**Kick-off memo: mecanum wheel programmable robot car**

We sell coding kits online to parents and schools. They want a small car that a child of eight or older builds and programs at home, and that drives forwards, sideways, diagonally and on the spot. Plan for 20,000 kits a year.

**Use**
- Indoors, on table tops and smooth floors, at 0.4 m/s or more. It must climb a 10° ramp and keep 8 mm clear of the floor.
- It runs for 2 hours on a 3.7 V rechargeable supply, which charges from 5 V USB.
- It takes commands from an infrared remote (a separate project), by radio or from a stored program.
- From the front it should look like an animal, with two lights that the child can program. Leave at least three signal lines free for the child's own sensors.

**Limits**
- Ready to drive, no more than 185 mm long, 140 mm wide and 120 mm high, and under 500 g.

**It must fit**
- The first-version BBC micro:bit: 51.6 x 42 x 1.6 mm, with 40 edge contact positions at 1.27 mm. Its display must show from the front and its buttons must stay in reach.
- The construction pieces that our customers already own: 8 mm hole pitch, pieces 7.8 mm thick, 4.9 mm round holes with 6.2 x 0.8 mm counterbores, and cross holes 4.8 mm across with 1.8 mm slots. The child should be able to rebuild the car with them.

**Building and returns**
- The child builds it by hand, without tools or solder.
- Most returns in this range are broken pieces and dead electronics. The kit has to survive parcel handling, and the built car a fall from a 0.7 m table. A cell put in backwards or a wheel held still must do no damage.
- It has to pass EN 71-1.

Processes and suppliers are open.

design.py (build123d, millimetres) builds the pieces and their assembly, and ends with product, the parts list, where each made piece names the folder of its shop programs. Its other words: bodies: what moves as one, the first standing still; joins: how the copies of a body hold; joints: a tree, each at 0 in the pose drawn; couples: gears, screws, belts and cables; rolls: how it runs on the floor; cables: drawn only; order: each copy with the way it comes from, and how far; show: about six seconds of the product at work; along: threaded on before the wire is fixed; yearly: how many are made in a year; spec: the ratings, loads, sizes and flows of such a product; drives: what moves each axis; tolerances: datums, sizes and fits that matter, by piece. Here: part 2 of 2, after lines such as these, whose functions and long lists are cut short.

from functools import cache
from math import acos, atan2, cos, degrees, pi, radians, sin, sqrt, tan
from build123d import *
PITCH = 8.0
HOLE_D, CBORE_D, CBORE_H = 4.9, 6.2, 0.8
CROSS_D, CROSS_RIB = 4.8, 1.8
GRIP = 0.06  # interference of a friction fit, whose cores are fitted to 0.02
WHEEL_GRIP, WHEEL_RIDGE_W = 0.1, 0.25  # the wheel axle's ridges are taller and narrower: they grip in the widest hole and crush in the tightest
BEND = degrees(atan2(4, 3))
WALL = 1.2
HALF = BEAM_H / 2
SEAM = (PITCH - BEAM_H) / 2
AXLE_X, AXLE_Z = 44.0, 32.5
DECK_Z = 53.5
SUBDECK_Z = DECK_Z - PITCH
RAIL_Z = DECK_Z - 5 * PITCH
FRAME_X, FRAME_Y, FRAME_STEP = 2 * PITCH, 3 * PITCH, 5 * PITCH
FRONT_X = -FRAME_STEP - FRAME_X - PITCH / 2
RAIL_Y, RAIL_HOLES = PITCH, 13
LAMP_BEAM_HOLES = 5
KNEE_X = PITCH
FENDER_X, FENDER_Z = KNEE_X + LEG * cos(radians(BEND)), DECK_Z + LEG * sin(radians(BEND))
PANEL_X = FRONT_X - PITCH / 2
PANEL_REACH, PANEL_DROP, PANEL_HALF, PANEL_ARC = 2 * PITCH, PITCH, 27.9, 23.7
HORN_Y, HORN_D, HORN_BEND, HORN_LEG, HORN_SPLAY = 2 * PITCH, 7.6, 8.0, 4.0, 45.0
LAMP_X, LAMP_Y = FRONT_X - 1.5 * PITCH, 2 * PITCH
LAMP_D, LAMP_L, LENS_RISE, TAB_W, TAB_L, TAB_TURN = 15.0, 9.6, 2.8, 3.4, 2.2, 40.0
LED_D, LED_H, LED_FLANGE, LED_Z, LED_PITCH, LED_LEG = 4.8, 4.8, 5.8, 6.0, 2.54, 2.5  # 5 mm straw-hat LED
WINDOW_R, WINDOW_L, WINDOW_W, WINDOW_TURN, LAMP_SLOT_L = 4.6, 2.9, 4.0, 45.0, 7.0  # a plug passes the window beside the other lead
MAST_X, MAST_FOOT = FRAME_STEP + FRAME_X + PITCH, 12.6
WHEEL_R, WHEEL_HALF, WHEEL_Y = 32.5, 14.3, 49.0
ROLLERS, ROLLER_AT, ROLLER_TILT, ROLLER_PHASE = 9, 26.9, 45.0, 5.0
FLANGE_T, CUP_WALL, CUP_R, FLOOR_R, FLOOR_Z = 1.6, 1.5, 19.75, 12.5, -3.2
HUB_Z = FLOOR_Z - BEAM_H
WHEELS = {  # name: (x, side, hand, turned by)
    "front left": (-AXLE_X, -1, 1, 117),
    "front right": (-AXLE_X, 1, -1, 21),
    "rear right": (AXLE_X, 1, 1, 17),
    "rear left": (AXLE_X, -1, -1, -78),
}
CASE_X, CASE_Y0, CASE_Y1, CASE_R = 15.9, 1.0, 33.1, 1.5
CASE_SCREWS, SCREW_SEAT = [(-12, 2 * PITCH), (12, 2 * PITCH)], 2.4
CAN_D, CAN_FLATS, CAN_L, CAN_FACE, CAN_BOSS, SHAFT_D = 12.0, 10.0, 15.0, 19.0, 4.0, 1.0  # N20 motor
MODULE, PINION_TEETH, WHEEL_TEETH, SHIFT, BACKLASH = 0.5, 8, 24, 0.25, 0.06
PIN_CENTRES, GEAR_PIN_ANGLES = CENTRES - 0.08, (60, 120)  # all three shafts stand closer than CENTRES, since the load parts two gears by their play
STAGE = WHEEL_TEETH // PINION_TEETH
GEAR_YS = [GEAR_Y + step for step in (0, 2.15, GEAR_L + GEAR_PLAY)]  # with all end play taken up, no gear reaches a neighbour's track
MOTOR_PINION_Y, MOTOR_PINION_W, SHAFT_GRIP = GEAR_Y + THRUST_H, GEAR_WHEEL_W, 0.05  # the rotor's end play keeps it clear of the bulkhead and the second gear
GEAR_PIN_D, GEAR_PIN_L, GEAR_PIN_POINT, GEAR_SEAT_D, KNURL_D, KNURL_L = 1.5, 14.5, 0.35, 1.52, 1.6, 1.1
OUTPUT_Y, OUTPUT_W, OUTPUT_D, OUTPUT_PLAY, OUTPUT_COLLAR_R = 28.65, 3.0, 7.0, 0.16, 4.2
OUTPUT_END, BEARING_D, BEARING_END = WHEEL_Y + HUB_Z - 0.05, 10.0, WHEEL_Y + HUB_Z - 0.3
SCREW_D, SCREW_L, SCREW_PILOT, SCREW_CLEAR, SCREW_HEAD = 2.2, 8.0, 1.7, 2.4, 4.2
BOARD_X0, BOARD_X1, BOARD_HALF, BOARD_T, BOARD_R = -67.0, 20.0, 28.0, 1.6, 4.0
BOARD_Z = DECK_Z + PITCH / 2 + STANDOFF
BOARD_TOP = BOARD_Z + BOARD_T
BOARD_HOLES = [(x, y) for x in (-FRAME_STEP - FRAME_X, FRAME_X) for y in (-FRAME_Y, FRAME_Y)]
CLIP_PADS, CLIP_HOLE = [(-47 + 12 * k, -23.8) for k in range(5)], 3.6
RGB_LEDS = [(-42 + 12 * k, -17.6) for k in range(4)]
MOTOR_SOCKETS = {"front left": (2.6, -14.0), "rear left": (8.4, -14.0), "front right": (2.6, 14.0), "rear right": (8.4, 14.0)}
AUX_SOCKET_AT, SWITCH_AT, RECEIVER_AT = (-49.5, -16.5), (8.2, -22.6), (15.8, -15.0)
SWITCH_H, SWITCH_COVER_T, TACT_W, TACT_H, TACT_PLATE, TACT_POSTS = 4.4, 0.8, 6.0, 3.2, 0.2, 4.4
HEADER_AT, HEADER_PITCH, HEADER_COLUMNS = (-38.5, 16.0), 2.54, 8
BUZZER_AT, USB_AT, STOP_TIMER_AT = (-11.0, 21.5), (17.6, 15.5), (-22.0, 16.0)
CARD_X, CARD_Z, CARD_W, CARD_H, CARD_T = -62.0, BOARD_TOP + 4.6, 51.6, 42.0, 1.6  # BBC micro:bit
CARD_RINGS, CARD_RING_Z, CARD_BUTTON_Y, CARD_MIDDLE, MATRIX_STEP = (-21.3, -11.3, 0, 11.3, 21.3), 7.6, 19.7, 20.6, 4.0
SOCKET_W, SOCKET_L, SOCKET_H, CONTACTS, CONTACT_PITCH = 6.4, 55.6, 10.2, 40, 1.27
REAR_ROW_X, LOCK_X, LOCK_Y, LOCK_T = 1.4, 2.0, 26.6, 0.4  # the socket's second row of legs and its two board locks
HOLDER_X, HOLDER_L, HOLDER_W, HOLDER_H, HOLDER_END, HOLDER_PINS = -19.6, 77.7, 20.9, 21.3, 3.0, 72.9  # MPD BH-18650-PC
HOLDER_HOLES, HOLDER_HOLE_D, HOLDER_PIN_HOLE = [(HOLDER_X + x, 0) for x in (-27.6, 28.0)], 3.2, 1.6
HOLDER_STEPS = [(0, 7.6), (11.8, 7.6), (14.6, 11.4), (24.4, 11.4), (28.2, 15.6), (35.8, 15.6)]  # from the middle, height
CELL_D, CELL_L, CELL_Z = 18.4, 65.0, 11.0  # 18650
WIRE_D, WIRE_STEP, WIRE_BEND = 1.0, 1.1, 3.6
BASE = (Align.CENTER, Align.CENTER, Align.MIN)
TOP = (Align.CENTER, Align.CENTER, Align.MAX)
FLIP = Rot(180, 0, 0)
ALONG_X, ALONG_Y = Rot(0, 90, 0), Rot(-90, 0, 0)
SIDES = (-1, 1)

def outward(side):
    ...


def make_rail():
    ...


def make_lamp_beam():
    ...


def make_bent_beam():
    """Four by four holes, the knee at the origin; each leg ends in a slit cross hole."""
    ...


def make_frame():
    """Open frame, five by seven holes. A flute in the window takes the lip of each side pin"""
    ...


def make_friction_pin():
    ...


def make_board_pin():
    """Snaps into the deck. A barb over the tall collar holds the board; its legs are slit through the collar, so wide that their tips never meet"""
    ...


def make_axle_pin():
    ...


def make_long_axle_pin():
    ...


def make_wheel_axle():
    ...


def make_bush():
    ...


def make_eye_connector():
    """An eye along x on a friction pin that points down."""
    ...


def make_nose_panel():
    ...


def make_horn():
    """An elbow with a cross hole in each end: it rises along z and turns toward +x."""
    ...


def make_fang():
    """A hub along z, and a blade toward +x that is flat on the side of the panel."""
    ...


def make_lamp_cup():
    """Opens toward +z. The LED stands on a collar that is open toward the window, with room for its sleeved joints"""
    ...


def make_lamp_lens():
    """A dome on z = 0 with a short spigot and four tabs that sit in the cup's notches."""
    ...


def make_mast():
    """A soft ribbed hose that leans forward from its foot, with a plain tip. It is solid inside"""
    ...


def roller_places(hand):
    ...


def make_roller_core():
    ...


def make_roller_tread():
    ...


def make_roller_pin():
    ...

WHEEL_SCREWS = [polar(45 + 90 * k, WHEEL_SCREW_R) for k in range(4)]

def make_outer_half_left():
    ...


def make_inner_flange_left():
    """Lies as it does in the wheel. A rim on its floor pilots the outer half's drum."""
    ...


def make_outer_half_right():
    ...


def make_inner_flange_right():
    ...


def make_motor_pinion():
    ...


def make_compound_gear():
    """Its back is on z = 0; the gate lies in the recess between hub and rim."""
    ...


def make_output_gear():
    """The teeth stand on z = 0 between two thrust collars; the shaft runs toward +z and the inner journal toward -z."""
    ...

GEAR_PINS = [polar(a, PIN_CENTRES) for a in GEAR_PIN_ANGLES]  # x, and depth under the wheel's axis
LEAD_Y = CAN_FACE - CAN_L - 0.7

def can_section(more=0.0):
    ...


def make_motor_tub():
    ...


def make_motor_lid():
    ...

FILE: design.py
def make_motor_can():
    """The front face is on z = 0, with two solder tabs at the back."""
    with BuildPart() as can:
        extrude(can_section(), -CAN_L)
        Cylinder(CAN_BOSS / 2, 1.0, align=BASE)
        with Locations(*[(s * 3.5, 0, -CAN_L) for s in SIDES]):
            Box(0.3, 1.4, 1.3, align=TOP)
        with Locations((0, 0, 1.0)):
            Cylinder(SHAFT_D / 2 + 0.06, CAN_L, align=TOP, mode=Mode.SUBTRACT)
    return can.part


def make_motor_shaft():
    """Its end is knurled under the pinion"""
    with BuildPart() as shaft:
        with Locations((0, 0, 1.05 - CAN_L)):
            Cylinder(SHAFT_D / 2, CAN_L + 2.45, align=BASE)
    return shaft.part


GEAR_PIN_PROFILE = [(0, 0), (GEAR_PIN_D / 2 - GEAR_PIN_POINT, 0), (GEAR_PIN_D / 2, 2 * GEAR_PIN_POINT), (GEAR_PIN_D / 2, GEAR_PIN_L - KNURL_L - 0.2),
                    (KNURL_D / 2, GEAR_PIN_L - KNURL_L), (KNURL_D / 2, GEAR_PIN_L - 0.1), (KNURL_D / 2 - 0.1, GEAR_PIN_L), (0, GEAR_PIN_L)]


def make_gear_pin():
    """Its point finds the gears' bores; the raised knurl at its other end bites into the tub's outer wall."""
    with BuildPart() as pin:
        with BuildSketch(Plane.XZ):
            Polygon(*GEAR_PIN_PROFILE, align=None)
        revolve(axis=Axis.Z)
    return pin.part


def make_screw():
    with BuildPart() as screw:
        with BuildSketch(Plane.XZ):
            Polygon((0, -SCREW_L), (0.2, -SCREW_L), (SCREW_D / 2, 1.76 - SCREW_L), (SCREW_D / 2, 0), (SCREW_HEAD / 2, 0), (SCREW_HEAD / 2, 1.06), (1.4, 1.83), (0, 1.83), align=None)
        revolve(axis=Axis.Z)
        with Locations((0, 0, 1.83), Pos(0, 0, 1.83) * Rot(0, 0, 90)):
            Box(2.0, 0.5, 0.9, align=TOP, mode=Mode.SUBTRACT)
    return screw.part


# ---------------------------------------------------------------- bought electrical parts; each stands on z = 0
# Holder, switch, receiver, header, JST sockets and board locks have legs through the board, clipped 1 mm over the deck; the legs aren't drawn


def block(length, width, height, radius=0.0):
    with BuildPart() as part:
        with BuildSketch():
            RectangleRounded(length, width, radius) if radius else Rectangle(length, width)
        extrude(amount=height)
    return part.part


def make_driver_board():
    with BuildPart() as board:
        with BuildSketch() as outline:
            with Locations(((BOARD_X0 + BOARD_X1) / 2, 0)):
                Rectangle(BOARD_X1 - BOARD_X0, 2 * BOARD_HALF)
            fillet(outline.vertices().group_by(Axis.X)[-1], BOARD_R)
            fillet(outline.vertices().group_by(Axis.X)[0], BOARD_R / 2)
            with Locations(*BOARD_HOLES):
                Circle(HOLE_D / 2, mode=Mode.SUBTRACT)
            with Locations(*CLIP_PADS):
                Circle(CLIP_HOLE / 2, mode=Mode.SUBTRACT)
            with Locations(*HOLDER_HOLES):
                Circle(HOLDER_HOLE_D / 2, mode=Mode.SUBTRACT)
            with Locations(*[(HOLDER_X + s * HOLDER_PINS / 2, 0) for s in SIDES]):
                Circle(HOLDER_PIN_HOLE / 2, mode=Mode.SUBTRACT)
        extrude(amount=BOARD_T)
    return board.part


def make_edge_socket():
    with BuildPart() as socket:
        add(block(SOCKET_W, SOCKET_L, SOCKET_H, 0.8))
        with Locations((0, 0, CARD_Z - BOARD_TOP)):
            Box(CARD_T - GRIP, CARD_W + 0.3, SOCKET_H, align=BASE, mode=Mode.SUBTRACT)
        with BuildSketch(Plane.XY.offset(SOCKET_H - 0.6)):  # lead-in for the card
            Rectangle(CARD_T - GRIP, CARD_W + 0.3)
        extrude(amount=0.6, taper=-45, mode=Mode.SUBTRACT)
        with Locations((REAR_ROW_X, 0)):
            Box(SOCKET_W / 2, CONTACTS * CONTACT_PITCH + 0.4, 0.6, align=(Align.MIN, Align.CENTER, Align.MIN), mode=Mode.SUBTRACT)
        with GridLocations(0, 2 * LOCK_Y, 1, 2):
            add(make_socket_lock(), mode=Mode.SUBTRACT)
    return socket.part


def make_socket_legs():
    """A row of solder legs: one stands out along the edge socket's front, and one lies under its back."""
    with BuildPart() as legs:
        with GridLocations(0, CONTACT_PITCH, 1, CONTACTS):
            Box(1.1, 0.6, 0.5, align=(Align.MAX, Align.CENTER, Align.MIN))
        Box(0.1, CONTACTS * CONTACT_PITCH, 0.2, align=(Align.MAX, Align.CENTER, Align.MIN))
    return legs.part


def make_socket_lock():
    """A plate in each end of the edge socket, soldered by two legs through the board; it takes the card's leverage off the contacts."""
    return block(2 * LOCK_X + 0.8, LOCK_T, 3.5)


def make_cell_holder():
    with BuildPart() as holder:
        add(block(HOLDER_L, HOLDER_W, HOLDER_H, 0.6))
        with BuildSketch(Plane.XZ) as side:
            Polygon(*[(-x, z) for x, z in HOLDER_STEPS[:0:-1]], *HOLDER_STEPS[1:], (HOLDER_L / 2 - 2.0, HOLDER_H + 1), (2.0 - HOLDER_L / 2, HOLDER_H + 1), align=None)
            fillet(side.vertices().filter_by(lambda v: v.Y < HOLDER_H), 2.0)
        extrude(amount=HOLDER_W, both=True, mode=Mode.SUBTRACT)
        with Locations(Pos(0, 0, CELL_Z + 0.12) * ALONG_X):
            Cylinder(CELL_D / 2 + 0.15, HOLDER_L - 2 * HOLDER_END, mode=Mode.SUBTRACT)
        with Locations((0, 0, CELL_Z)):
            Box(HOLDER_L - 2 * HOLDER_END, CELL_D - 1.3, HOLDER_H, align=BASE, mode=Mode.SUBTRACT)
        with Locations(*[(x - HOLDER_X, y) for x, y in HOLDER_HOLES]):
            Cylinder(HOLDER_HOLE_D / 2, CELL_Z, mode=Mode.SUBTRACT)
    return holder.part


def make_cell_contact():
    """A leaf on the holder's end wall at x = 0, bent 0.3 further toward the cell than it sits."""
    reach = (HOLDER_L - CELL_L) / 2 - HOLDER_END + 0.3
    with BuildPart() as contact:
        with BuildSketch(Plane.XZ):
            Polygon((0, 3), (0.3, 3), (0.3, 17.4), (reach - 0.3, CELL_Z + 1), (reach - 0.3, CELL_Z - 2), (reach, CELL_Z - 2), (reach, CELL_Z + 1.1), (0.3, 18.2), (0, 18.2), align=None)
        extrude(amount=2.5, both=True)
    return contact.part


def make_cell():
    with BuildPart() as cell:
        Cylinder(CELL_D / 2, CELL_L - 1.2, align=BASE)
        chamfer(cell.edges().filter_by(GeomType.CIRCLE), 0.45)
        Cylinder(3.3, CELL_L, align=BASE)
        with Locations((0, 0, CELL_L - 4.5)):  # the crimp under the plus cap shows through the sleeve
            Torus(CELL_D / 2 + 1.2, 1.4, mode=Mode.SUBTRACT)
    return cell.part


def keyed_socket(length, width, height):
    """A JST header for two pins along y, with its keyway toward -x."""
    with BuildPart() as socket:
        add(block(width, length, height, 0.2))
        with Locations((0, 0, 1.5)):
            Box(width - 1.2, length - 1.2, height, align=BASE, mode=Mode.SUBTRACT)
        with Locations((-width / 2, 0, 2.4)):
            Box(2, 1.6, height, align=BASE, mode=Mode.SUBTRACT)
        with Locations((-0.6, 0, height)):
            Box(1.0, 2 * length, 2.2, align=TOP, mode=Mode.SUBTRACT)
    return socket.part


PH, XH, PLUG_H = (5.9, 4.5, 6.0), (7.4, 5.8, 7.0), 6.8


def make_motor_socket():
    return keyed_socket(*PH)


def make_aux_socket():
    return keyed_socket(*XH)


def make_motor_plug():
    with BuildPart() as plug:
        add(block(PH[1] - 1.2 + GRIP, PH[0] - 1.2 + GRIP, PLUG_H))
        with Locations((0, 0, PLUG_H)):
            Box(PH[1], PH[0] - 0.1, 1.0, align=TOP)
        with Locations((-PH[1] / 2 + 0.4, 0, 1.2)):
            Box(0.8, 1.4, PLUG_H - 1.5, align=BASE)
        with Locations((0, -1, PLUG_H), (0, 1, PLUG_H)):
            Box(1.5, 1.4, 2.0, align=TOP, mode=Mode.SUBTRACT)
    return plug.part


def make_header():
    """Three rows of eight pins: signal, 3.3 V and ground."""
    with BuildPart() as header:
        add(block(HEADER_COLUMNS * HEADER_PITCH, 3 * HEADER_PITCH, 2.5, 0.4))
        with GridLocations(HEADER_PITCH, HEADER_PITCH, HEADER_COLUMNS, 3):
            Box(0.64, 0.64, 8.5, align=BASE)
    return header.part


LAMP_PLUG_H = 14.0


def make_lamp_plug():
    """One way, so that it passes through the lamp cup's window."""
    with BuildPart() as plug:
        add(block(HEADER_PITCH - 0.1, HEADER_PITCH - 0.1, LAMP_PLUG_H))
        Box(0.64 - GRIP, 0.64 - GRIP, 6.5, align=BASE, mode=Mode.SUBTRACT)
        with Locations((0, 0, LAMP_PLUG_H)):
            Box(1.6, 1.6, 2.0, align=TOP, mode=Mode.SUBTRACT)
    return plug.part


def make_switch():
    """Four windows in each flank show its contacts."""
    with BuildPart() as switch:
        add(block(5.8, 5.8, SWITCH_H, 0.2))
        with Locations(*[(x, s * 2.9, z) for x in (-0.9, 0.9) for s in SIDES for z in (1.5, 3.4)]):
            Box(0.6, 0.8, 1.1, mode=Mode.SUBTRACT)
    return switch.part


def make_switch_cover():
    return block(6.2, 6.2, SWITCH_COVER_T, 0.3)


def make_switch_button():
    """Its stem is necked to take a cap."""
    with BuildPart() as button:
        add(block(3.6, 3.6, 1.8, 0.3))
        add(block(3.0, 2.0, 4.2, 0.3))
        chamfer(button.faces().sort_by(Axis.Z)[-1].edges(), 0.25)
        with Locations(*[Pos(s * 1.9, 0, 2.6) * ALONG_Y for s in SIDES]):
            Cylinder(0.7, 3.0, mode=Mode.SUBTRACT)
    return button.part


def make_rgb_led():
    with BuildPart() as led:
        add(block(5.0, 5.0, 1.6, 0.2))
        with Locations((0, 0, 1.6)):
            Cone(1.7, 2.0, 0.2, align=TOP, mode=Mode.SUBTRACT)
    return led.part


def make_receiver():
    with BuildPart() as receiver:
        add(block(5.2, 6.6, 7.0, 0.3))
        with Locations(Pos(2.6, 0, 3.8) * ALONG_X):
            Cylinder(2.0, 1.4, align=BASE)
        fillet(receiver.edges().sort_by(Axis.X)[-1], 1.2)
    return receiver.part


def make_buzzer():
    with BuildPart() as buzzer:
        add(block(8.5, 8.5, 4.0, 1.5))
        with Locations((0, 0, 4.0)):
            Cylinder(1.0, 1.5, align=TOP, mode=Mode.SUBTRACT)
    return buzzer.part


def make_stop_timer():
    """The chip that switches the motors off when the controller's pulses stop."""
    return block(3.0, 2.8, 1.3)


def make_usb_socket():
    """Micro-USB B, its mouth toward +y."""
    with BuildPart() as socket:
        with BuildSketch(Plane.XZ.offset(-2.7)):
            Polygon((-2.8, 0), (2.8, 0), (3.75, 1.0), (3.75, 2.6), (-3.75, 2.6), (-3.75, 1.0), align=None)
        extrude(amount=5.4)
        with BuildSketch(Plane.XZ.offset(-2.7)):
            Polygon((-2.65, 0.3), (2.65, 0.3), (3.45, 1.15), (3.45, 2.3), (-3.45, 2.3), (-3.45, 1.15), align=None)
            with Locations((0, 1.6)):
                Rectangle(5.0, 0.6, mode=Mode.SUBTRACT)
        extrude(amount=3.6, mode=Mode.SUBTRACT)
    return socket.part


def make_controller():
    """The micro:bit's board: x across, y up from its contact edge, the LED side on z = CARD_T, the chips under z = 0."""
    with BuildPart() as card:
        with BuildSketch():
            with Locations((0, CARD_H / 2)):
                RectangleRounded(CARD_W, CARD_H, 2.6)
            with Locations(*[(x, CARD_RING_Z) for x in CARD_RINGS]):
                Circle(2.1, mode=Mode.SUBTRACT)
        extrude(amount=CARD_T)
        for x, y, size in ((-15, 27, 6), (13, 23, 5), (-19, 15, 2), (-14, 15, 2), (-7, 22, 3)):
            with Locations((x, y, 0)):
                Box(size, size, 0.9, align=TOP)
    return card.part


def make_controller_ring():
    """The plated sleeve of a 4 mm ring, with its land on both faces above the socket."""
    with BuildPart() as ring:
        with Locations((0, 0, -0.05), (0, 0, CARD_T)):
            Cylinder(2.8, 0.05, align=BASE)
        with Locations((0, -2.0 - 2)):
            Box(PITCH, 4, PITCH, mode=Mode.SUBTRACT)
        Cylinder(2.1, CARD_T, align=BASE)
        Cylinder(1.9, PITCH, mode=Mode.SUBTRACT)
    return ring.part


def make_controller_led():
    return block(0.9, 1.8, 0.7)


def make_controller_switch():
    """Four posts stake its steel plate down."""
    with BuildPart() as switch:
        add(block(TACT_W, TACT_W, TACT_H, 0.3))
        with GridLocations(TACT_POSTS, TACT_POSTS, 2, 2):
            Cylinder(0.5, TACT_H + 0.6, align=BASE)
        add(make_controller_switch_legs(), mode=Mode.SUBTRACT)
    return switch.part


def make_controller_switch_plate():
    with BuildPart() as plate:
        add(block(TACT_W - 0.2, TACT_W - 0.2, TACT_PLATE, 0.3))
        with GridLocations(TACT_POSTS, TACT_POSTS, 2, 2):
            Cylinder(0.5, 1.0, mode=Mode.SUBTRACT)
    return plate.part


def make_controller_switch_legs():
    """Four gull-wing legs, above and below the switch."""
    with BuildPart() as legs:
        with GridLocations(TACT_POSTS, 0, 2, 1):
            Box(0.8, TACT_W + 2.8, 0.3, align=BASE)
            Box(0.8, TACT_W + 0.8, 1.0, align=BASE)
        Box(TACT_POSTS, 0.8, 0.3, align=BASE)
    return legs.part


def make_controller_tab():
    """A shell tab of the USB socket, soldered in its slot."""
    with BuildPart() as tab:
        with BuildSketch():
            SlotOverall(1.8, 1.2, rotation=90)
            SlotOverall(1.1, 0.5, rotation=90, mode=Mode.SUBTRACT)
        extrude(amount=0.1)
    return tab.part


def make_controller_button():
    with BuildPart() as button:
        Cylinder(1.75, 1.4, align=BASE)
        fillet(button.edges().sort_by(Axis.Z)[-1], 0.3)
    return button.part


def make_lamp_led():
    with BuildPart() as led:
        Cylinder(LED_D / 2, LED_H, align=BASE)
        fillet(led.edges().sort_by(Axis.Z)[-1], LED_D / 2 - 0.1)
        Cylinder(LED_FLANGE / 2, 1.0, align=BASE)
        with GridLocations(0, LED_PITCH, 1, 2):
            Box(0.5, 0.5, LED_LEG, align=TOP)
    return led.part


# ---------------------------------------------------------------- where everything sits

UPRIGHT = Rot(90, 0, 0)  # a flat piece's x and y become the car's x and z
FRONT_FRAMES = [(-FRAME_STEP, SUBDECK_Z), (-FRAME_STEP, DECK_Z)]
DARK_FRAMES = [(0, SUBDECK_Z), (0, DECK_Z), (FRAME_STEP, SUBDECK_Z)]
DECK_ENDS = {SUBDECK_Z: SIDES, DECK_Z: (-1,)}  # where a frame adjoins the middle one


def frame_name(x, z):
    return f"Front frame-{FRONT_FRAMES.index((x, z)) + 1}" if x < 0 else f"Dark frame-{DARK_FRAMES.index((x, z)) + 1}"


def meshed(turned, teeth, toward, other_teeth):
    """The angle of a gear that lies in the direction toward from one that is turned so far."""
    return toward + 180 + 180 / other_teeth - (turned - toward) * teeth / other_teeth


def drive_places(x, side, hand, turned):
    """Places of one corner's motor, gears and wheel."""
    motor = Pos(x, 0, AXLE_Z) * Rot(0, 0, 90 - 90 * side)
    shaft = lambda at, y, angle=0: motor * ALONG_Y * Pos(*at, y) * Rot(0, 0, angle)
    third = meshed(turned, WHEEL_TEETH, GEAR_PIN_ANGLES[0], PINION_TEETH)
    second = meshed(third, WHEEL_TEETH, 180, PINION_TEETH)
    first = meshed(second, WHEEL_TEETH, 0, PINION_TEETH)
    rotor = meshed(first, WHEEL_TEETH, GEAR_PIN_ANGLES[0] + 180, PINION_TEETH)
    return {
        "motor": motor, "can": shaft((0, 0), CAN_FACE), "pinion": shaft((0, 0), MOTOR_PINION_Y, rotor),
        "gears": [shaft(GEAR_PINS[k % 2], GEAR_YS[k], angle) for k, angle in enumerate((first, second, third))],
        "pins": [shaft(at, CASE_Y1 - 0.08 - GEAR_PIN_L) for at in GEAR_PINS],
        "output": shaft((0, 0), OUTPUT_Y, turned), "axle": shaft((0, 0), OUTPUT_END + 0.05, turned), "wheel": shaft((0, 0), WHEEL_Y, turned),
        "rollers": [shaft((0, 0), WHEEL_Y, turned) * place for place in roller_places(hand)], "hand": hand, "x": x, "side": side,
    }


DRIVES = [drive_places(*row) for row in WHEELS.values()]
BENT_Y = FRAME_Y + PITCH
ORANGE = [Pos(KNEE_X, s * BENT_Y, DECK_Z) * UPRIGHT for s in SIDES]
YELLOW = [Pos(FENDER_X, s * (BENT_Y + k * PITCH), FENDER_Z) * UPRIGHT * Rot(0, 0, 180) for s in SIDES for k in (1, 2)]
NOSE = Pos(PANEL_X, 0, SUBDECK_Z)
JAW = NOSE * Pos(-PANEL_REACH, 0, -PANEL_DROP)
HORNS = [JAW * Pos(0, s * HORN_Y, PITCH / 2) * Rot(0, 0, s * HORN_SPLAY) for s in SIDES]
FANGS = [JAW * Plane((0, s * (PANEL_HALF + SEAM), 0), x_dir=(0, 0, -1), z_dir=(0, s, 0)).location for s in SIDES]
LAMPS = [Plane((LAMP_X - PITCH / 2, s * LAMP_Y, RAIL_Z + PITCH), x_dir=(0, 0, 1), z_dir=(-1, 0, 0)).location * Rot(0, 0, TAB_TURN + 90 + 90 * s) for s in SIDES]
LAMP_LEDS = [place * Pos(0, 0, LED_Z) * Rot(0, 0, WINDOW_TURN) for place in LAMPS]  # x points at the window, and toward the car's middle
BUSH_YS = (-2 * PITCH, 0, 2 * PITCH)
MAST = Pos(MAST_X, 0, SUBDECK_Z + PITCH / 2)
EYES = [*[Pos(LAMP_X, s * LAMP_Y, RAIL_Z + PITCH / 2) for s in SIDES], Pos(MAST_X - PITCH / 2, 0, SUBDECK_Z) * ALONG_X]
CARD = Plane((CARD_X + CARD_T / 2, 0, CARD_Z), x_dir=(0, -1, 0), z_dir=(-1, 0, 0)).location
CARD_SWITCHES = [CARD * Pos(s * CARD_BUTTON_Y, CARD_MIDDLE, CARD_T) for s in SIDES] + [CARD * Pos(10.5, CARD_H - 3.4, 0) * FLIP * Rot(0, 0, 90)]
LAMP_PLUGS = [(HEADER_AT[0] + (k - 0.5) * HEADER_PITCH, HEADER_AT[1] - row * HEADER_PITCH) for k in (-2, -1) for row in (0, 1)]  # 3.3 V, then signal


def on_board(at):
    return Pos(*at, BOARD_TOP)


def friction_pins():
    """For each stage of the build: (the pin's name, place, the copy that takes the pin first, the copy that follows, the side that the pin comes from)."""
    up, stages = (0, 0, 1), {}
    rails, tops, beams = [], [], []
    for n, d in enumerate(DRIVES, 1):
        k = 1 + (d["side"] > 0)
        for dx in (-PITCH / 2, PITCH / 2):
            rails.append((Pos(d["x"] + dx, d["side"] * RAIL_Y, RAIL_Z + PITCH / 2), f"Rail-{k}", f"Motor tub-{n}", up))
            if d["x"] < 0:
                beams.append((Pos(d["x"] + dx, d["side"] * LAMP_Y, RAIL_Z + PITCH / 2), f"Motor tub-{n}", f"Lamp beam-{k}", (0, 0, -1)))
        end = FRAME_STEP if d["x"] > 0 else -FRAME_STEP
        for y in (PITCH, FRAME_Y):
            tops.append((Pos(end + FRAME_X * end / FRAME_STEP, d["side"] * y, SUBDECK_Z - PITCH / 2), f"Motor lid-{n}", frame_name(end, SUBDECK_Z), up))
    stages.update(rails=rails, beams=beams, tops=tops)
    for z, ends in DECK_ENDS.items():
        stages[z] = [(Pos(e * FRAME_STEP / 2, s * 2 * PITCH, z) * ALONG_X, frame_name(0, z), frame_name(e * FRAME_STEP, z), (e, 0, 0)) for e in ends for s in SIDES]
    stages["stack"] = [(Pos(x + dx, s * y, DECK_Z - PITCH / 2), frame_name(x, SUBDECK_Z), frame_name(x, DECK_Z), up)
                       for x, dx, y in ((-FRAME_STEP, FRAME_X, FRAME_Y), (0, FRAME_X, PITCH)) for s in SIDES]
    stages["nose"] = [(Pos(FRONT_X, s * 2 * PITCH, SUBDECK_Z) * ALONG_X, frame_name(-FRAME_STEP, SUBDECK_Z), "Nose panel-1", (-1, 0, 0)) for s in SIDES]
    stages["sides"] = [(Pos(KNEE_X - k * PITCH, s * (BENT_Y - PITCH / 2), DECK_Z) * ALONG_Y, frame_name(0, DECK_Z), f"Side beam-{n}", (0, s, 0))
                       for n, s in enumerate(SIDES, 1) for k in (1, 2)]
    stages["fenders"] = [(Pos(FENDER_X + PITCH, s * (BENT_Y + 1.5 * PITCH), FENDER_Z) * ALONG_Y, f"Fender-{2 * n + 1}", f"Fender-{2 * n + 2}", (0, s, 0)) for n, s in enumerate(SIDES)]
    count = iter(range(1, 100))
    return {stage: [(f"Friction pin-{next(count)}", *row) for row in rows] for stage, rows in stages.items()}


PINS = friction_pins()
AXLE_PINS = [  # place with the pin toward +z, the copy that takes the pin, the copy that takes the axle, the way the axle points
    *[(Pos(FRONT_X, y, DECK_Z) * ALONG_X, frame_name(-FRAME_STEP, DECK_Z), f"Bush-{n}", (-1, 0, 0)) for n, y in enumerate(BUSH_YS, 1)],
    *[(place * Rot(0, 0, 45) * FLIP, "Nose panel-1", f"Horn-{n}", (0, 0, 1)) for n, place in enumerate(HORNS, 1)],
    *[(place * Pos(0, 0, -SEAM / 2) * FLIP, "Nose panel-1", f"Fang-{n}", (0, s, 0)) for n, (place, s) in enumerate(zip(FANGS, SIDES), 1)],
    (MAST * FLIP, "Eye connector-3", "Mast-1", (0, 0, 1)),
    *[(Pos(KNEE_X, s * (BENT_Y + PITCH / 2), DECK_Z) * Rot(0, -BEND, 0) * outward(-s), f"Side beam-{n + 1}", f"Fender-{2 * n + 1}", (0, s, 0)) for n, s in enumerate(SIDES)],
]
LONG_PINS = [Pos(FENDER_X, s * (BENT_Y + PITCH / 2), FENDER_Z) * Rot(0, -BEND, 0) * outward(s) for s in SIDES]

if __name__ == "__main__":
    frame, bent, friction_pin, screw, usb = make_frame(), make_bent_beam(), make_friction_pin(), make_screw(), make_usb_socket()
    core, tread, roller_pin, gear = make_roller_core(), make_roller_tread(), make_roller_pin(), make_compound_gear()
    rollers = [place for d in DRIVES for place in d["rollers"]]

    def copies(piece, places):
        return [place * piece for place in places]

    assembly = Compound(children=[
        *copies(make_rail(), [Pos(0, s * RAIL_Y, RAIL_Z) for s in SIDES]),  # Rail
        *copies(make_lamp_beam(), [Pos(LAMP_X + (LAMP_BEAM_HOLES - 1) * PITCH / 2, s * LAMP_Y, RAIL_Z) for s in SIDES]),  # Lamp beam
        *copies(frame, [Pos(x, 0, z) for x, z in FRONT_FRAMES]),  # Front frame
        *copies(frame, [Pos(x, 0, z) for x, z in DARK_FRAMES]),  # Dark frame
        *copies(bent, ORANGE),  # Side beam
        *copies(bent, YELLOW),  # Fender
        *copies(friction_pin, [row[1] for rows in PINS.values() for row in rows]),  # Friction pin
        *copies(make_board_pin(), [Pos(x, y, DECK_Z + PITCH / 2) for x, y in BOARD_HOLES]),  # Board pin
        *copies(make_axle_pin(), [row[0] for row in AXLE_PINS]),  # Axle pin
        *copies(make_long_axle_pin(), LONG_PINS),  # Long axle pin
        NOSE * make_nose_panel(),  # Nose panel-1
        *copies(make_horn(), HORNS),  # Horn
        *copies(make_fang(), FANGS),  # Fang
        *copies(make_bush(), [Pos(FRONT_X - PITCH / 2, y, DECK_Z) * ALONG_X * Rot(0, 0, 90) for y in BUSH_YS]),  # Bush
        MAST * make_mast(),  # Mast-1
        *copies(make_eye_connector(), EYES),  # Eye connector
        *copies(make_lamp_cup(), LAMPS),  # Lamp cup
        *copies(make_lamp_led(), LAMP_LEDS),  # Lamp LED
        *copies(make_lamp_lens(), [place * Pos(0, 0, LAMP_L) for place in LAMPS]),  # Lamp lens
        *copies(make_motor_tub(), [d["motor"] for d in DRIVES]),  # Motor tub
        *copies(make_motor_lid(), [d["motor"] for d in DRIVES]),  # Motor lid
        *copies(screw, [d["motor"] * Pos(*at, SCREW_SEAT) for d in DRIVES for at in CASE_SCREWS]),  # Case screw
        *copies(make_motor_can(), [d["can"] for d in DRIVES]),  # Motor can
        *copies(make_motor_shaft(), [d["can"] for d in DRIVES]),  # Motor shaft
        *copies(make_motor_pinion(), [d["pinion"] for d in DRIVES]),  # Motor pinion
        *copies(gear, [place for d in DRIVES for place in d["gears"]]),  # Compound gear
        *copies(make_gear_pin(), [place for d in DRIVES for place in d["pins"]]),  # Gear pin
        *copies(make_output_gear(), [d["output"] for d in DRIVES]),  # Output gear
        *copies(make_wheel_axle(), [d["axle"] for d in DRIVES]),  # Wheel axle
        *copies(make_outer_half_left(), [d["wheel"] for d in DRIVES if d["hand"] > 0]),  # Outer half left
        *copies(make_outer_half_right(), [d["wheel"] for d in DRIVES if d["hand"] < 0]),  # Outer half right
        *copies(make_inner_flange_left(), [d["wheel"] for d in DRIVES if d["hand"] > 0]),  # Inner flange left
        *copies(make_inner_flange_right(), [d["wheel"] for d in DRIVES if d["hand"] < 0]),  # Inner flange right
        *copies(screw, [d["wheel"] * Pos(*at, HUB_Z - CUP_WALL) * FLIP for d in DRIVES for at in WHEEL_SCREWS]),  # Wheel screw
        *copies(core, rollers),  # Roller core
        *copies(tread, rollers),  # Roller tread
        *copies(roller_pin, rollers),  # Roller pin
        Pos(0, 0, BOARD_Z) * make_driver_board(),  # Driver board-1
        on_board((CARD_X, 0)) * make_edge_socket(),  # Edge socket-1
        *copies(make_socket_legs(), [on_board((CARD_X - SOCKET_W / 2, 0)), on_board((CARD_X + REAR_ROW_X, 0)) * Rot(0, 0, 180)]),  # Socket legs
        *copies(make_socket_lock(), [on_board((CARD_X, s * LOCK_Y)) for s in SIDES]),  # Socket lock
        on_board((HOLDER_X, 0)) * make_cell_holder(),  # Cell holder-1
        *copies(make_cell_contact(), [on_board((HOLDER_X, 0)) * Rot(0, 0, a) * Pos(HOLDER_END - HOLDER_L / 2, 0) for a in (0, 180)]),  # Cell contact
        on_board((HOLDER_X - CELL_L / 2, 0)) * Pos(0, 0, CELL_Z) * ALONG_X * make_cell(),  # Cell-1
        *copies(make_motor_socket(), [on_board(at) for at in MOTOR_SOCKETS.values()]),  # Motor socket
        *copies(make_motor_plug(), [on_board(at) * Pos(0, 0, 1.5) for at in MOTOR_SOCKETS.values()]),  # Motor plug
        on_board(AUX_SOCKET_AT) * make_aux_socket(),  # Sensor socket-1
        on_board(HEADER_AT) * make_header(),  # Header-1
        *copies(make_lamp_plug(), [on_board(at) * Pos(0, 0, 2.5) for at in LAMP_PLUGS]),  # Lamp plug
        on_board(SWITCH_AT) * make_switch(),  # Power switch-1
        on_board(SWITCH_AT) * Pos(0, 0, SWITCH_H) * make_switch_cover(),  # Power switch cover-1
        on_board(SWITCH_AT) * Pos(0, 0, SWITCH_H + SWITCH_COVER_T) * make_switch_button(),  # Power button-1
        *copies(make_rgb_led(), [on_board(at) for at in RGB_LEDS]),  # RGB LED
        on_board(RECEIVER_AT) * make_receiver(),  # Infrared receiver-1
        on_board(BUZZER_AT) * make_buzzer(),  # Buzzer-1
        on_board(STOP_TIMER_AT) * make_stop_timer(),  # Stop timer-1

        on_board(USB_AT) * Rot(0, 0, -90) * usb,  # Charging socket-1
        CARD * make_controller(),  # Controller-1
        *copies(make_controller_ring(), [CARD * Pos(x, CARD_RING_Z) for x in CARD_RINGS]),  # Controller ring
        *copies(make_controller_led(), [CARD * Pos(i * MATRIX_STEP, CARD_MIDDLE + j * MATRIX_STEP, CARD_T) for i in range(-2, 3) for j in range(-2, 3)]),  # Controller LED
        *copies(make_controller_switch(), CARD_SWITCHES),  # Controller switch
        *copies(make_controller_switch_legs(), CARD_SWITCHES),  # Controller switch legs
        *copies(make_controller_switch_plate(), [place * Pos(0, 0, TACT_H) for place in CARD_SWITCHES]),  # Controller switch plate
        *copies(make_controller_button(), [place * Pos(0, 0, TACT_H + TACT_PLATE) for place in CARD_SWITCHES]),  # Controller button
        *copies(make_controller_tab(), [CARD * Pos(s * 3.6, CARD_H - 1.8, CARD_T) for s in SIDES]),  # Controller USB tab
        CARD * Pos(0, CARD_H - 1.6, 0) * Rot(0, 180, 0) * usb,  # Controller USB socket-1
        CARD * Plane((20.0, CARD_H - XH[2] - 0.4, -XH[1] / 2), x_dir=(0, 0, 1), z_dir=(0, 1, 0)).location * make_aux_socket(),  # Controller battery socket-1
    ])


# ---------------------------------------------------------------- the product


def named(piece, numbers):
    return [f"{piece}-{n}" for n in numbers]


def point(place, at=(0, 0, 0)):
    return [round(v, 3) for v in (place * Pos(*at)).position]


def way(place, toward=(0, 0, 1)):
    return [round(v, 5) for v in (place * Pos(*toward)).position - place.position]


def put(names, side, travel=20):
    return {"put": [names] if isinstance(names, str) else names, "from": list(side), "travel": travel}


def moulded(folder, material, finish):
    return {"folder": folder, "material": material, "finish": finish}


def bought(name, finish, material, grams, **more):
    return {"bought": name, "finish": finish, "material": material, "grams": grams, **more}


UP, DOWN, AHEAD, ASTERN = (0, 0, 1), (0, 0, -1), (-1, 0, 0), (1, 0, 0)
GREY, DARK, ORANGE_ABS, BLACK, WHITE, RED = "#aeb1b6 plastic", "#44464a plastic", "#ff7512 plastic", "#1b1b1d plastic", "#f1eee6 plastic", "#dc1414 plastic"
POM = "acetal (POM)"
CROSS_BAND = [-0.04, 0.04]
MICROBIT, N20 = "BBC micro:bit v1.5 controller 3.3 V", "brushed DC motor N20 3.7 V 13000 rpm, stall 1.3 mNm 0.7 A, knurled 1 mm shaft"
EDGE, HOLDER, SWITCH = ("micro:bit edge socket, upright, 2 x 40 SMD legs at 1.27 and two through-hole board locks", "18650 cell holder MPD BH-18650-PC, through-hole",
                        "latching push switch 5.8 x 5.8, six through-hole legs, 30 V 0.1 A")

bodies, joints, couples, drives, joins, order, rolling = {"chassis": []}, [], [], [], [], [], []
for n, (corner, d) in enumerate(zip(WHEELS, DRIVES), 1):
    hand, out, wheel = "left" if d["hand"] > 0 else "right", [0, d["side"], 0], f"{corner} wheel"
    outer, inner = f"Outer half {hand}-{(n + 1) // 2}", f"Inner flange {hand}-{(n + 1) // 2}"
    numbers, gears = range((n - 1) * ROLLERS + 1, n * ROLLERS + 1), named("Compound gear", range(3 * n - 2, 3 * n + 1))
    wheel_screws, gear_pins = named("Wheel screw", range(4 * n - 3, 4 * n + 1)), named("Gear pin", (2 * n - 1, 2 * n))
    bodies[wheel] = [f"Output gear-{n}", f"Wheel axle-{n}", outer, inner, *wheel_screws, *named("Roller pin", numbers)]
    joints.append({"name": wheel, "type": "hinge", "on": "chassis", "moves": wheel, "at": point(d["output"], (0, 0, 5.5)), "axis": [0, -1, 0]})
    joins += [[f"Wheel axle-{n}", f"Output gear-{n}", "press"], [f"Wheel axle-{n}", outer, "press"], [f"Motor pinion-{n}", f"Motor shaft-{n}", "press"],
              *[[pin, f"Motor tub-{n}", "press"] for pin in gear_pins]]
    driver, driving = wheel, f"Output gear-{n}"
    for name, members, place in ((f"{corner} third gear", gears[2:], d["gears"][2]), (f"{corner} second gear", gears[1:2], d["gears"][1]),
                                 (f"{corner} first gear", gears[:1], d["gears"][0]), (f"{corner} rotor", [f"Motor pinion-{n}", f"Motor shaft-{n}"], d["can"])):
        bodies[name] = members
        joints.append({"name": name, "type": "hinge", "on": "chassis", "moves": name, "at": point(place, (0, 0, 0.5)), "axis": [0, -1, 0]})
        couples.append({"follows": name, "drive": driver, "ratio": -STAGE, "between": [members[0], driving]})
        driver, driving = name, members[0]
    # Stalled: 1.3 mN m x 81 x 0.66 for four meshes, less an eighth for the driver, fuse and bearings, until the fuse trips; a third of that at a quarter ampere for good
    drives.append({"joint": wheel, "by": [f"Motor can-{n}", f"Motor shaft-{n}"], "rated": 0.02, "peak": 0.06, "speed": 900, "brake": False})
    for k, place in zip(numbers, d["rollers"]):
        roller = f"{corner} roller {k - numbers[0] + 1}"
        bodies[roller] = [f"Roller core-{k}", f"Roller tread-{k}"]
        joints.append({"name": roller, "type": "hinge", "on": wheel, "moves": roller, "at": point(place), "axis": way(place)})
        joins += [[f"Roller tread-{k}", f"Roller core-{k}", "overmould"], [f"Roller pin-{k}", outer, "press"]]
        # The tread is moulded in place round the core, not pushed on
        order.append({"group": roller, "steps": [{"put": [f"Roller core-{k}"]}, put(f"Roller tread-{k}", way(place), 30)]})
    rolling.append([wheel, *named("Roller tread", numbers)])
    inward = [0, -d["side"], 0]
    order.append({"group": wheel, "steps": [{"put": [outer]}, put(named("Roller pin", numbers), inward, 35),
                                           *[put(f"@{corner} roller {k}", way(place, DOWN), 32) for k, place in enumerate(d["rollers"], 1)],
                                           put(inner, inward), put(wheel_screws, inward, 10)]})
    aside = lambda s: {"path": [[1.3 * s * d["side"], 0, 0.3], [0, 0, 20]]}
    order += [{"group": f"{corner} can", "steps": [{"put": [f"Motor can-{n}", f"Motor shaft-{n}"]}, put(f"Motor pinion-{n}", out, 6)]},
              {"group": f"{corner} motor", "steps": [
                  {"put": [f"Motor tub-{n}"]}, put(gears[0], UP), {"put": gears[1:2], **aside(-1)}, {"put": gears[2:], **aside(1)}, put(gear_pins, out, 16),
                  put(f"@{corner} can", UP), put(f"Output gear-{n}", UP), put(f"Motor lid-{n}", UP), put(named("Case screw", (2 * n - 1, 2 * n)), UP, 15)]}]

joins += [[pin, other, "snap"] for rows in PINS.values() for pin, _, *others, _ in rows for other in others]
for n, (x, _) in enumerate(BOARD_HOLES, 1):
    joins += [[f"Board pin-{n}", frame_name(0 if x > 0 else -FRAME_STEP, DECK_Z), "snap"], [f"Board pin-{n}", "Driver board-1", "snap"]]
for n, (_, hole, crossed, _) in enumerate(AXLE_PINS, 1):
    joins += [[f"Axle pin-{n}", hole, "snap"], [f"Axle pin-{n}", crossed, "press"]]
for n in (1, 2):  # the long pin's ribs grip in the inner fender, and its lip snaps into the outer one
    joins += [[f"Long axle pin-{n}", f"Side beam-{n}", "press"], [f"Long axle pin-{n}", f"Fender-{2 * n - 1}", "press"], [f"Long axle pin-{n}", f"Fender-{2 * n}", "snap"],
              [f"Eye connector-{n}", f"Lamp beam-{n}", "snap"], [f"Lamp cup-{n}", f"Eye connector-{n}", "snap"], [f"Lamp LED-{n}", f"Lamp cup-{n}", "press"],
              [f"Lamp lens-{n}", f"Lamp cup-{n}", "press"]]
SOLDERED = [*named("RGB LED", range(1, 5)), *named("Motor socket", range(1, 5)), "Sensor socket-1", "Header-1", "Infrared receiver-1", "Buzzer-1", "Stop timer-1", "Charging socket-1"]
EDGE_SOCKET = ["Edge socket-1", *named("Socket legs", (1, 2)), *named("Socket lock", (1, 2))]
CONTROLLER = ["Controller-1", *named("Controller ring", range(1, 6)), *named("Controller LED", range(1, 26)), *named("Controller switch", (1, 2, 3)),
              *named("Controller switch legs", (1, 2, 3)), *named("Controller switch plate", (1, 2, 3)), *named("Controller button", (1, 2, 3)),
              *named("Controller USB tab", (1, 2)), "Controller USB socket-1", "Controller battery socket-1"]
joins += [[part, "Driver board-1", "solder"] for part in (*SOLDERED, *EDGE_SOCKET, "Cell holder-1", "Power switch-1")]
joins += [join for n in range(1, 5) for join in ([f"Motor plug-{n}", f"Motor socket-{n}", "press"], [f"Lamp plug-{n}", "Header-1", "press"])]
joins += [["Eye connector-3", frame_name(FRAME_STEP, SUBDECK_Z), "snap"], ["Controller-1", "Edge socket-1", "press"], ["Cell-1", "Cell holder-1", "snap"]]


def pin_steps(stage):
    return [put([row[0] for row in PINS[stage] if row[4] == side], side, 10) for side in dict.fromkeys(row[4] for row in PINS[stage])]


def axle_pin_steps(piece):
    """Each axle pin, then the piece that goes on its axle."""
    return [put(name, side, 12) for n, (_, _, crossed, side) in enumerate(AXLE_PINS, 1) if crossed.startswith(piece) for name in (f"Axle pin-{n}", crossed)]


for z, row in ((SUBDECK_Z, "lower deck"), (DECK_Z, "upper deck")):
    order.append({"group": row, "steps": [{"put": [frame_name(0, z)]}, *pin_steps(z), *[put(frame_name(e * FRAME_STEP, z), (e, 0, 0)) for e in DECK_ENDS[z]]]})
for n, s in enumerate(SIDES, 1):
    order += [{"group": f"lamp {n}", "steps": [{"put": [f"Lamp cup-{n}"]}, put(f"Lamp LED-{n}", AHEAD), put(f"Lamp lens-{n}", AHEAD)]},
              {"group": f"side {n}", "steps": [
                  {"put": [f"Rail-{n}"]}, put([row[0] for row in PINS["rails"] if row[2] == f"Rail-{n}"], UP, 10),
                  *[put(f"@{corner} motor", UP) for corner, d in zip(WHEELS, DRIVES) if d["side"] == s],
                  put([row[0] for row in PINS["beams"] if row[3] == f"Lamp beam-{n}"], DOWN, 10), put(f"Lamp beam-{n}", DOWN),
                  put(f"Eye connector-{n}", UP, 12), put(f"@lamp {n}", AHEAD)]}]
order += [
    {"group": "nose", "steps": [{"put": ["Nose panel-1"]}, *axle_pin_steps("Horn"), *axle_pin_steps("Fang")]},
    {"group": "board", "steps": [{"put": ["Driver board-1"]}, put(SOLDERED, UP), put(EDGE_SOCKET, UP),
                                 put(["Cell holder-1", "Cell contact-1", "Cell contact-2"], UP), put(["Power switch-1", "Power switch cover-1", "Power button-1"], UP)]},
    {"put": ["@lower deck"]}, put([row[0] for row in PINS["tops"]], DOWN, 10), put("@side 1", DOWN), put("@side 2", DOWN),
    *pin_steps("stack"), put("@upper deck", UP), *axle_pin_steps("Bush"), *pin_steps("nose"), put("@nose", AHEAD),
    put(named("Board pin", range(1, 5)), UP, 10), put("@board", UP),
    *pin_steps("sides"), *[put(name, (0, s, 0)) for n, s in enumerate(SIDES, 1) for name in (f"Side beam-{n}", f"Long axle pin-{n}")],
    *axle_pin_steps("Fender"), *pin_steps("fenders"), *[put(f"Fender-{2 * n}", (0, s, 0)) for n, s in enumerate(SIDES, 1)],
    put("Eye connector-3", ASTERN, 12), *axle_pin_steps("Mast"),
    put(named("Motor plug", range(1, 5)), UP), *[put(plug, UP) for plug in named("Lamp plug", range(1, 5))],
    *[put(name, (0, d["side"], 0), 35) for n, (corner, d) in enumerate(zip(WHEELS, DRIVES), 1) for name in (f"Wheel axle-{n}", f"@{corner} wheel")],
    put("Cell-1", UP, 25), put(CONTROLLER, UP),
]


def lead(finish, *corners):
    """A lead along straight runs; a fourth number at a corner is its radius, where that is wider than usual."""
    points = [Vector(corner[:3]) for corner in corners]
    runs = [(b - a).normalized() for a, b in zip(points, points[1:])]
    stations = [(points[0], runs[0])]
    for corner, at, before, after in zip(corners[1:], points[1:], runs, runs[1:]):
        reach = max((WIRE_BEND, *corner[3:])) * tan(radians(before.get_angle(after)) / 2)
        stations += [(at - before * reach, before), (at + after * reach, after)]
    stations.append((points[-1], runs[-1]))
    return {"d": WIRE_D, "finish": finish, "through": [["chassis", [round(v, 2) for v in at], [round(v, 3) for v in run]] for at, run in stations]}


RED_LEAD, BLACK_LEAD = "#b4141c plastic", "#141414 plastic"
FLANK = FRAME_Y + HALF + 0.7  # the leads drop outside the decks


def motor_leads(corner):
    """From the plug over the board's rear edge, down between the wheels and through the case's notch to the two tabs."""
    (x, y), (axle, side, *_) = MOTOR_SOCKETS[corner], WHEELS[corner]
    front, plug = axle < 0, BOARD_TOP + 1.5 + PLUG_H
    drop, crest, inward = BOARD_X1 + (2.6 if front else 1.2), plug + (6.0 if front else 4.2), axle / AXLE_X
    for k, finish in enumerate((RED_LEAD, BLACK_LEAD)):
        start, flank, z = y + side * (2 * k - 1), side * (FLANK + k * WIRE_STEP), AXLE_Z + (0.5 - k) * WIRE_STEP
        inside = lambda along, up: (axle + inward * along, side * LEAD_Y, AXLE_Z + up)
        slack = [(drop, flank, z - 6.5), (2, flank - side * 6, z - 8, 20), (-14, side * LEAD_Y, z, 12)] if front else [(drop, flank, z), (drop, side * LEAD_Y, z)]
        tab = [inside(-8.5, 0.55), inside(-5.2, 1.35), inside(-2.6, 1.35), inside(-0.6, 0.5), inside(3.35, 0.3)] if k == 0 else [inside(-8.5, -0.55), inside(-3.65, -0.3)]
        yield lead(finish, (x, start, plug - 2), (x, start, crest, 5.5 if front else 4), (drop, side * (20 + 1.6 * k), crest - 0.6, 9 if front else 7.5),
                   (drop, flank, DECK_Z, 10), *slack, *tab)


def lamp_leads(n):
    """From the header over the board's right edge, forward between the front motors and through the window in the cup's floor."""
    plug = BOARD_TOP + 2.5 + LAMP_PLUG_H
    for k, finish in enumerate((RED_LEAD, BLACK_LEAD)):
        lane, across = (2 * n + k) * WIRE_STEP, (k - 0.5) * SIDES[n] * -LED_PITCH
        drop, z, (x, start) = lane - 24.5, AXLE_Z + 5.5 - lane, LAMP_PLUGS[2 * n + k]
        leg, window = (point(LAMP_LEDS[n], (out, across, 0.3 - LED_LEG)) for out in (0.25, WINDOW_R))
        ahead = FRONT_X - 5.8 + k * WIRE_STEP
        yield lead(finish, (x, start, plug - 2), (x, start, plug + 4.2 + 1.2 * k), (drop, FLANK, plug + 1.5 + 1.2 * k, 11), (drop, FLANK, z), (drop, 0, z),
                   (ahead, 0, z), (ahead, *window[1:]), window, leg)


def sidestep(distance):
    """The wheels' angles that move the car so far to its left: the two hands turn against each other."""
    return {f"{corner} wheel": round(-hand * degrees(distance / WHEEL_R)) for corner, (_, _, hand, _) in WHEELS.items()}


product = {
    "name": "Micro:bit mecanum wheel robot car",
    "yearly": 20000,
    "pieces": {
        "Rail": moulded("rail", "ABS", DARK),
        "Lamp beam": moulded("lamp_beam", "ABS", DARK),
        "Front frame": moulded("frame", "ABS", GREY),
        "Dark frame": moulded("frame", "ABS", DARK),
        "Side beam": moulded("bent_beam", "ABS", ORANGE_ABS),
        "Fender": moulded("bent_beam", "ABS", "#ffd914 plastic"),
        "Friction pin": moulded("friction_pin", POM, BLACK),
        "Board pin": moulded("board_pin", POM, BLACK),
        "Axle pin": moulded("axle_pin", POM, "#1f56c4 plastic"),
        "Long axle pin": moulded("long_axle_pin", POM, "#262a38 plastic"),
        "Nose panel": moulded("nose_panel", "ABS", ORANGE_ABS),
        "Horn": moulded("horn", "ABS", GREY),
        "Fang": moulded("fang", "ABS", ORANGE_ABS),
        "Bush": moulded("bush", "ABS", RED),
        "Mast": moulded("mast", "TPU", GREY),
        "Eye connector": moulded("eye_connector", POM, BLACK),
        "Lamp cup": moulded("lamp_cup", "ABS", "#8d8a8f plastic"),
        "Lamp LED": bought("lamp LED white, 5 mm straw hat, with series resistor, 3.3 V 5 mA", "clear", "epoxy", 0.3),
        "Lamp lens": moulded("lamp_lens", "PC", "#f01212 translucent plastic"),
        "Motor tub": moulded("motor_tub", "ABS", "#641418 plastic"),
        "Motor lid": moulded("motor_lid", "ABS", "#641418 plastic"),
        "Case screw": {"bought": "TAPPING 2.2x8"},
        "Motor can": bought(N20, "zinc steel", "steel", 5.0),
        "Motor shaft": bought(N20, "steel", "steel", 0.12),
        "Motor pinion": moulded("motor_pinion", POM, WHITE),
        "Compound gear": moulded("compound_gear", POM, WHITE),
        "Gear pin": {"folder": "gear_pin", "material": "stainless steel 304", "finish": "stainless steel"},
        "Output gear": moulded("output_gear", POM, WHITE),
        "Wheel axle": moulded("wheel_axle", POM, GREY),
        "Outer half left": moulded("outer_half_left", "ABS", GREY),
        "Outer half right": moulded("outer_half_right", "ABS", GREY),
        "Inner flange left": moulded("inner_flange_left", "ABS", GREY),
        "Inner flange right": moulded("inner_flange_right", "ABS", GREY),
        "Wheel screw": {"bought": "TAPPING 2.2x8"},
        "Roller core": moulded("roller_core", "PP", GREY),
        "Roller tread": moulded("roller_tread", "TPE", "black rubber"),
        "Roller pin": {"folder": "roller_pin", "material": "cold-heading steel C10C", "finish": "nickel"},
        "Driver board": {"folder": "driver_board", "material": "FR4", "finish": "#16181a paint"},
        "Edge socket": bought(EDGE, BLACK, "PA6", 5.0),
        "Socket legs": bought(EDGE, "tin", "phosphor bronze", 0.12),
        "Socket lock": bought(EDGE, "tin", "brass", 0.06),
        "Cell holder": bought(HOLDER, BLACK, "PA6", 7.0),
        "Cell contact": bought(HOLDER, "nickel", "spring steel", 0.3, flexible=True),
        "Cell": {"bought": "CELL 18650", "finish": "#4fdcd2 plastic", "grams": 45},
        "Motor socket": bought("JST PH socket, 2 pins, upright, 2 A", WHITE, "PA6", 0.2),
        "Motor plug": bought("JST PH plug, 2 pins, 2 A", WHITE, "PA6", 0.2),
        "Sensor socket": bought("JST XH socket, 2 pins, upright, 3 A", WHITE, "PA6", 0.3),
        "Header": bought("pin header 3 x 8 at 2.54", BLACK, "PBT", 1.6),
        "Lamp plug": bought("crimp plug, 1 way at 2.54", BLACK, "PBT", 0.12),
        "Power switch": bought(SWITCH, "#35302c plastic", "PA6", 0.4),
        "Power switch cover": bought(SWITCH, "#b39c80 plastic", "PA6", 0.04),
        "Power button": bought(SWITCH, WHITE, POM, 0.1),
        "RGB LED": bought("WS2812B RGB LED 5050, 3.7 V 40 mA", WHITE, "PA6", 0.1),
        "Infrared receiver": bought("shielded infrared receiver 38 kHz, 3.3 V, three through-hole legs at 2.54", "tin", "steel", 0.4),
        "Buzzer": bought("magnetic buzzer 8.5 x 8.5, 3.6 V 90 mA", BLACK, "PBT", 0.6),
        "Stop timer": bought("retriggerable monostable 74LVC1G123, 3.3 V", BLACK, "epoxy", 0.02),
        "Charging socket": bought("micro-USB B socket 5 V 1 A", "nickel", "steel", 0.3),
        "Controller": bought(MICROBIT, "#1f2124 paint", "FR4", 6.9),
        "Controller ring": bought(MICROBIT, "gold", "copper", 0.03),
        "Controller LED": bought(MICROBIT, "#efe6cf plastic", "epoxy", 0.01),
        "Controller switch": bought(MICROBIT, "#5d4744 plastic", "PA6", 0.3),
        "Controller switch legs": bought(MICROBIT, "tin", "brass", 0.03),
        "Controller switch plate": bought(MICROBIT, "nickel", "steel", 0.05),
        "Controller USB tab": bought(MICROBIT, "tin", "steel", 0.001),
        "Controller button": bought(MICROBIT, BLACK, "PA6", 0.05),
        "Controller USB socket": bought(MICROBIT, "nickel", "steel", 0.3),
        "Controller battery socket": bought(MICROBIT, WHITE, "PA6", 0.4),
    },
    "bodies": bodies,
    "joins": joins,
    "joints": joints,
    "couples": couples,
    "drives": drives,
    "tolerances": {  # the press fits of the drive
        "Motor pinion": {"features": [{"at": [0, 0, MOTOR_PINION_W / 2], "size": [-0.03, 0.03]}]},
        "Motor tub": {"features": [{"at": point(Pos(x, CASE_Y1 - WALL / 2, -depth)), "size": [-0.04, 0.025]} for x, depth in GEAR_PINS]},
        "Wheel axle": {"features": [{"at": [(CROSS_D + WHEEL_GRIP) / 2, 0, s * PITCH / 2], "size": CROSS_BAND} for s in SIDES]},
        "Output gear": {"features": [{"at": [CROSS_D / 2, 0, OUTPUT_END - OUTPUT_Y - HALF], "size": CROSS_BAND}]},
        **{f"Outer half {hand}": {"features": [{"at": [CROSS_D / 2, 0, FLOOR_Z - HALF], "size": CROSS_BAND}]} for hand in ("left", "right")},
    },
    "rolls": {"along": list(AHEAD), "wheels": rolling},
    # Rails: VBUS 5 V 1 A from the charging socket, into the cell at 0.25 A; VM 3.7 V from the cell through its protection, a reversal guard,
    # a 3 A fuse and a 4 A transistor, for motor drivers, PWM chip and buzzer; the power switch steers that transistor and so stops every drive;
    # VSYS 0.5 A from VM or VBUS; from VSYS 4.2 V 0.25 A for the RGB LEDs, and 3.3 V 0.6 A for the controller, receiver, stop timer and header, behind a diode
    # that keeps the controller's own USB supply out of VSYS and VM.
    # Motors, 0.6 A stalled: each on one 1.5 A bridge of two DRV8833 (sockets J2 to J5), by two leads and a 2 A plug, through a resettable fuse
    # of its own that holds 0.25 A and trips at 0.5 A.
    # Stop timer: each rising edge on P12 holds the nSLEEP pins of both DRV8833 high for 0.3 s; without a new edge all four bridges switch off.
    # Header: P0, P1, P2, P8, P13, P14, P15 and P16, of which P8, P13 and P14 are free.
    # Lamps, 5 mA: red lead to 3.3 V and black to P1 and P2 on the header. Buzzer on P0, receiver on P15 and RGB LEDs on P16, all on the board.
    "cables": [*[cable for corner in WHEELS for cable in motor_leads(corner)], *lamp_leads(0), *lamp_leads(1)],
    "order": order,
    "show": [
        {"light": True, "seconds": 0.5},
        {"move": {"roll": 250}, "seconds": 2},
        {"move": {"roll": 0}, "seconds": 2},
        {"move": sidestep(150), "seconds": 1.5},
    ],
    "spec": {"size": [165, 125, 110], "grams": 410, "volts": 3.7, "run_hours": 2},  # 2200 mAh at 1.1 A
}
